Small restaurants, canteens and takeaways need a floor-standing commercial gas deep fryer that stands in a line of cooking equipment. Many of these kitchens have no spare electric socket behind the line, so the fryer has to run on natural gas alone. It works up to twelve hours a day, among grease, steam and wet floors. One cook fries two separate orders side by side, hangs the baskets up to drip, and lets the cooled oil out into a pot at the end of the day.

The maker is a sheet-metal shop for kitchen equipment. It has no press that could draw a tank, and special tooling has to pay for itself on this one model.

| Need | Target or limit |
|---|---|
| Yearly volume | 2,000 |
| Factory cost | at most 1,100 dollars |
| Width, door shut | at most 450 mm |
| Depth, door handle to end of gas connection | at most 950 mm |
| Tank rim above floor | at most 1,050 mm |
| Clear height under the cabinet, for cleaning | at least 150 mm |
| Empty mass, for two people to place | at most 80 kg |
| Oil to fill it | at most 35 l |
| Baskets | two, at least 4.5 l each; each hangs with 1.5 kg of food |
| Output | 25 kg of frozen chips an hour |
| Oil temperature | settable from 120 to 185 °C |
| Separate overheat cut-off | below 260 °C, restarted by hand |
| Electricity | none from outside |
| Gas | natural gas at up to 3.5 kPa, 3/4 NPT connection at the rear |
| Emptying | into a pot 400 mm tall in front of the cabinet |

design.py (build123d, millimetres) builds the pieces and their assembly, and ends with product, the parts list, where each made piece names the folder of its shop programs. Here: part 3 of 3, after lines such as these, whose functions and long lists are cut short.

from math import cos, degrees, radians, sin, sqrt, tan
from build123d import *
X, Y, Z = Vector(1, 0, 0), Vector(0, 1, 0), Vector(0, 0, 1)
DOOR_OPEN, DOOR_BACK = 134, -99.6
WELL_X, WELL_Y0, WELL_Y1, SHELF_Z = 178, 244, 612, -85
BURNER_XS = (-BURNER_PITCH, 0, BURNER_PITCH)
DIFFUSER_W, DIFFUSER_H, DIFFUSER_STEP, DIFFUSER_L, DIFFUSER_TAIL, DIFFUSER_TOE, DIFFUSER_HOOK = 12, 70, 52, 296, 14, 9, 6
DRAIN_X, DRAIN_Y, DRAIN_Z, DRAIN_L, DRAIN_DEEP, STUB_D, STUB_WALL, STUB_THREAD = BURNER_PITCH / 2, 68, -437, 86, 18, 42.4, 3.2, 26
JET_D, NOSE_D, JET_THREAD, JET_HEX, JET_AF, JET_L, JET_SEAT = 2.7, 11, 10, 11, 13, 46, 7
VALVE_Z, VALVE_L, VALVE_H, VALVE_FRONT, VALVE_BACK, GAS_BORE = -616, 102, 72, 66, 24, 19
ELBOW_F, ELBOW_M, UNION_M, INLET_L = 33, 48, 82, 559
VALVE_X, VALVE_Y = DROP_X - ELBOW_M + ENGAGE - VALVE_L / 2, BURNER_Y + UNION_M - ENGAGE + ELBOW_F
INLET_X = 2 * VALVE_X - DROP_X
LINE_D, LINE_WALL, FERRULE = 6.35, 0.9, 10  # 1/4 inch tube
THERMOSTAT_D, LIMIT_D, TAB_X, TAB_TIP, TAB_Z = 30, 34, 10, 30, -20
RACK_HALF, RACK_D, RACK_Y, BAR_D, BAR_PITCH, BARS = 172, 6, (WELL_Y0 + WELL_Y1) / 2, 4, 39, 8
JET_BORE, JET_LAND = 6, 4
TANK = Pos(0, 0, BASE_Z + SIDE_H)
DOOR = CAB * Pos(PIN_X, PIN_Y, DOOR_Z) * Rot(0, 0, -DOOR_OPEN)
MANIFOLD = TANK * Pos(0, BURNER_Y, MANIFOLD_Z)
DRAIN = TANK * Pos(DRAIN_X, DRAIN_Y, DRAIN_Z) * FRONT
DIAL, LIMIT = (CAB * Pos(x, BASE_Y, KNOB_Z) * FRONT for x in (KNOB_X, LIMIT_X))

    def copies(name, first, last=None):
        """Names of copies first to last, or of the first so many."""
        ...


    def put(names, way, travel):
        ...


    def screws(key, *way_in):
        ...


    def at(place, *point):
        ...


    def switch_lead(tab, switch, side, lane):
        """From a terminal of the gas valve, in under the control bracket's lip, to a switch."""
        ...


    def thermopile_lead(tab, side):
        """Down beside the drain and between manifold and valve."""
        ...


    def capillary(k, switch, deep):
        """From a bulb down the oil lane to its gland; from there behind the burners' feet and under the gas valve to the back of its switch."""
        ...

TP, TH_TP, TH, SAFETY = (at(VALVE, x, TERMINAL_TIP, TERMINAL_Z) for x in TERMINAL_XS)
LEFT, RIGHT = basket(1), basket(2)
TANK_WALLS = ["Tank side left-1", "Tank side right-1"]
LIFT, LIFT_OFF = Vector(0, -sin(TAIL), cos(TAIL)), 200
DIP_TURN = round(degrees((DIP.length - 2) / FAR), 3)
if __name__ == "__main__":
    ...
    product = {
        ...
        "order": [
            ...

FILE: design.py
            {"group": "top hinge", "steps": [{"put": ["Hinge arm-1"]}, put("Top hinge-1", -Z, 10), put("Hinge pin-2", -Z, 10)]}, put("@top hinge", -Y, 30), screws("top hinge"),
            {"group": "front", "steps": [{"put": ["Front panel-1"]}, put("Name plate-1", -Y, 10), put(copies("Push nut", 2), Y, 10)]},
            put("@front", -Y, 30), screws("panel top"), screws("panel bottom"), put("Hinge screw-1", -Z, 15),
            {"group": "gas train", "steps": [{"put": ["Gas valve-1", "Gas knob-1"]}, put("Elbow-1", X, 20), put("Elbow-2", -X, 20), put("Union-1", -Y, 20)]},
            {"group": "manifold", "steps": [
                {"put": ["Manifold-1"]}, put("Manifold cap-1", -X, 10), put("Manifold cap-2", X, 10), put("Manifold inlet-1", -Z, 15), put(["Upright left-1", "Upright right-1"], -Y, 20),
                put(copies("Orifice", 3), Z, 15), put("Test plug-1", -Y, 15), put("@gas train", -Z, 20)]},
            {"group": "flue", "steps": [{"put": ["Flue-1"]}, put("Flue front-1", -Y, 80)]},
            *[{"group": f"burner {k}", "steps": [{"put": [f"Burner-{k}"]}, put(f"Core plug-{k}", Z, 15)]} for k in (1, 2, 3)],
            {"group": "tank", "steps": [
                {"put": ["Tank front-1"]}, put("Drain stub-1", -Y, 20), put(copies("Gland boss", 2), -Y, 20), put(copies("Fire tube", 3), Y, 20), put("Probe saddle-1", Z, 20),
                put("Tank back-1", Y, 20), put("Tank side left-1", -X, 30), put("Tank side right-1", X, 30), put("Keel-1", -Z, 20),
                put("Pilot bracket-1", -Y, 20), put("Shroud-1", -Y, 30), put("Brace-1", Y, 30), put(copies("Stud", 13, 16), Y, 20), put(copies("Stud", 17, 18), -Z, 20),
                put("@flue", Y, 20), put(copies("Stud washer", 4), Y, 15), put(copies("Nut", 13, 16), Y, 15),
                {"put": copies("Diffuser", 3), "path": [Z * (DIFFUSER_HOOK + 1), Y * -520]}, put("Pilot-1", -Y, 130), screws("pilot"),
                *[{"put": [f"@burner {k}"], "path": [[0, 0, -24], [0, -120, 0]]} for k in (1, 2, 3)], put(copies("Burner bolt", 6), -Y, 15),
                put("@manifold", -Z, 260), screws("uprights"), {"put": ["Pilot line-1"], "path": [[0, 0, -FERRULE - 2], [-200, 0, 0]]},
                put(["Drain valve-1", "Drain lever-1"], -Y, 30)]},
            put("@tank", Z, 720), screws("brace"),  # its rim stands on the sides and the front panel
            put("Tank stay-1", -Z, 110), put(copies("Stud washer", 5, 6), -Z, 110), put(copies("Nut", 17, 18), -Z, 110), screws("stay"),
            put("Inlet pipe-1", Y, 30), put("Clamp saddle-1", Y, 50), put("U-bolt-1", Z, 50), put(copies("Clamp nut", 2), -Z, 20),
            {"group": "controls", "steps": [
                {"put": ["Control bracket-1"]}, put(["Thermostat-1", "Spindle-1"], Y, 30), put("High limit-1", Y, 20), put(copies("Machine screw", 4), -Y, 10), put("Knob clip-1", -Y, 15), put("Knob-1", -Y, 20)]},
            put("@controls", -Y, 140), screws("bracket"),
            put(["Thermostat bulb-1", "Limit bulb-1"], Z, 250), put("Probe holder-1", Z, 250), put("Holder screw-1", Z, 250), put(copies("Gland", 2), -Y, 260),
            {"group": "riser", "steps": [{"put": ["Riser-1"]}, put(copies("Clinch nut", 2), Y, 10)]}, put("@riser", Z, 240), screws("riser left", X * 20, Y * 90), screws("riser right", X * -20, Y * 90),
            put("Lower back-1", Y, 40), screws("lower back"), put("Upper back-1", Y, 30), screws("upper back"), put("Hanger-1", Z, 190), put(copies("Thumb screw", 2), -Y, 15),
            {"group": "door", "steps": [{"put": ["Door-1"]}, put("Door pull-1", Z, 20), put("Door liner-1", (DOOR * Rot(-90, 0, 0)).z_axis.direction, 20),
                                        put("Magnet-1", (DOOR * Rot(-90, 0, 0)).z_axis.direction, 20)]},
            put("@door", -Z, 15),
            {"group": "bottom hinge", "steps": [{"put": ["Bottom hinge-1"]}, put("Hinge pin-1", Z, 10)]}, put("@bottom hinge", -Z, 30), put(copies("Hinge screw", 2, 3), -Y, 15),
            *[{"put": [name], "path": [[0, 0, 10], [50, 0, 0], [0, -80, 0]]} for name in ("Washer-1", "Machine screw-5")],
            {"group": "extension", "steps": [{"put": ["Drain extension-1"]}, put("Spout-1", Y, 10)]}, {"put": ["@extension"], "path": [Z * 10, Y * -540]},
            {"group": "rack", "steps": [{"put": ["Rack frame-1"]}, put(copies("Rack bar", BARS), Z, 10)]}, put("@rack", Z, 240),
            {"group": "left basket", "steps": LEFT[2]}, put("@left basket", LIFT, LIFT_OFF),
            {"group": "right basket", "steps": RIGHT[2]}, put("@right basket", LIFT, LIFT_OFF),
        ],
        "cables": [
            thermopile_lead(TP, -1), thermopile_lead(TH_TP, 1),
            switch_lead(TH_TP, DIAL, -1, 7.5), switch_lead(TH, DIAL, 1, 5), switch_lead(TH_TP, LIMIT, -1, 2.5), switch_lead(SAFETY, LIMIT, 1, 0),
            *capillary(0, DIAL, THERMOSTAT_D), *capillary(1, LIMIT, LIMIT_D),
        ],
        "show": [
            {"move": {"gas": 90}, "seconds": 0.6}, {"move": {"thermostat": 210}, "seconds": 0.8}, {"move": {"door": DOOR_OPEN}, "seconds": 1.1},
            {"move": {"right basket.slide": LIFT_OFF}, "seconds": 0.4}, {"move": {"right basket.turn": DIP_TURN}, "seconds": 0.8},
            {"move": {"right basket.turn": 0}, "seconds": 0.8}, {"move": {"right basket.slide": 0}, "seconds": 0.4},
            {"move": {"door": 0}, "seconds": 1}, {"move": {"gas": 0, "thermostat": 0}, "seconds": 0.6}],
        "carries": [*({"on": [f"Basket rim-{n}"], "newtons": 15} for n in (1, 2)), {"on": TANK_WALLS, "newtons": 260}],  # food; oil
        "spec": {
            "grams": 67000, "volts": 0.75,
            "mates": [["Inlet pipe-1", "3/4 NPT"], ["Drain valve-1", "1-1/4 NPT"]],
            "hot": {"Pilot-1": 600, "Flue-1": 580, **dict.fromkeys(copies("Burner", 3), 300), **dict.fromkeys(copies("Fire tube", 3), 230)},
            "flows": [
                {"of": "natural gas", "bar": 0.035, "in": at(TANK, INLET_X, VALVE_Y + ELBOW_F - 6, VALVE_Z), "out": at(MANIFOLD, BURNER_XS[0], 0, JET_SEAT + JET_L - 2 * JET_LAND),
                 "open": {"gas": 90}, "shut": {"gas": 0}, "bore": 2.65},
                {"of": "frying oil", "bar": 0.04, "in": at(TANK, DRAIN_X, WELL_Y0 - 9, DRAIN_Z), "out": at(DRAIN, 0, 0, DRAIN_L / 2 - DRAIN_DEEP - 1), "open": {"drain": 90}, "shut": {"drain": 0}, "bore": 30}],
        },
    }
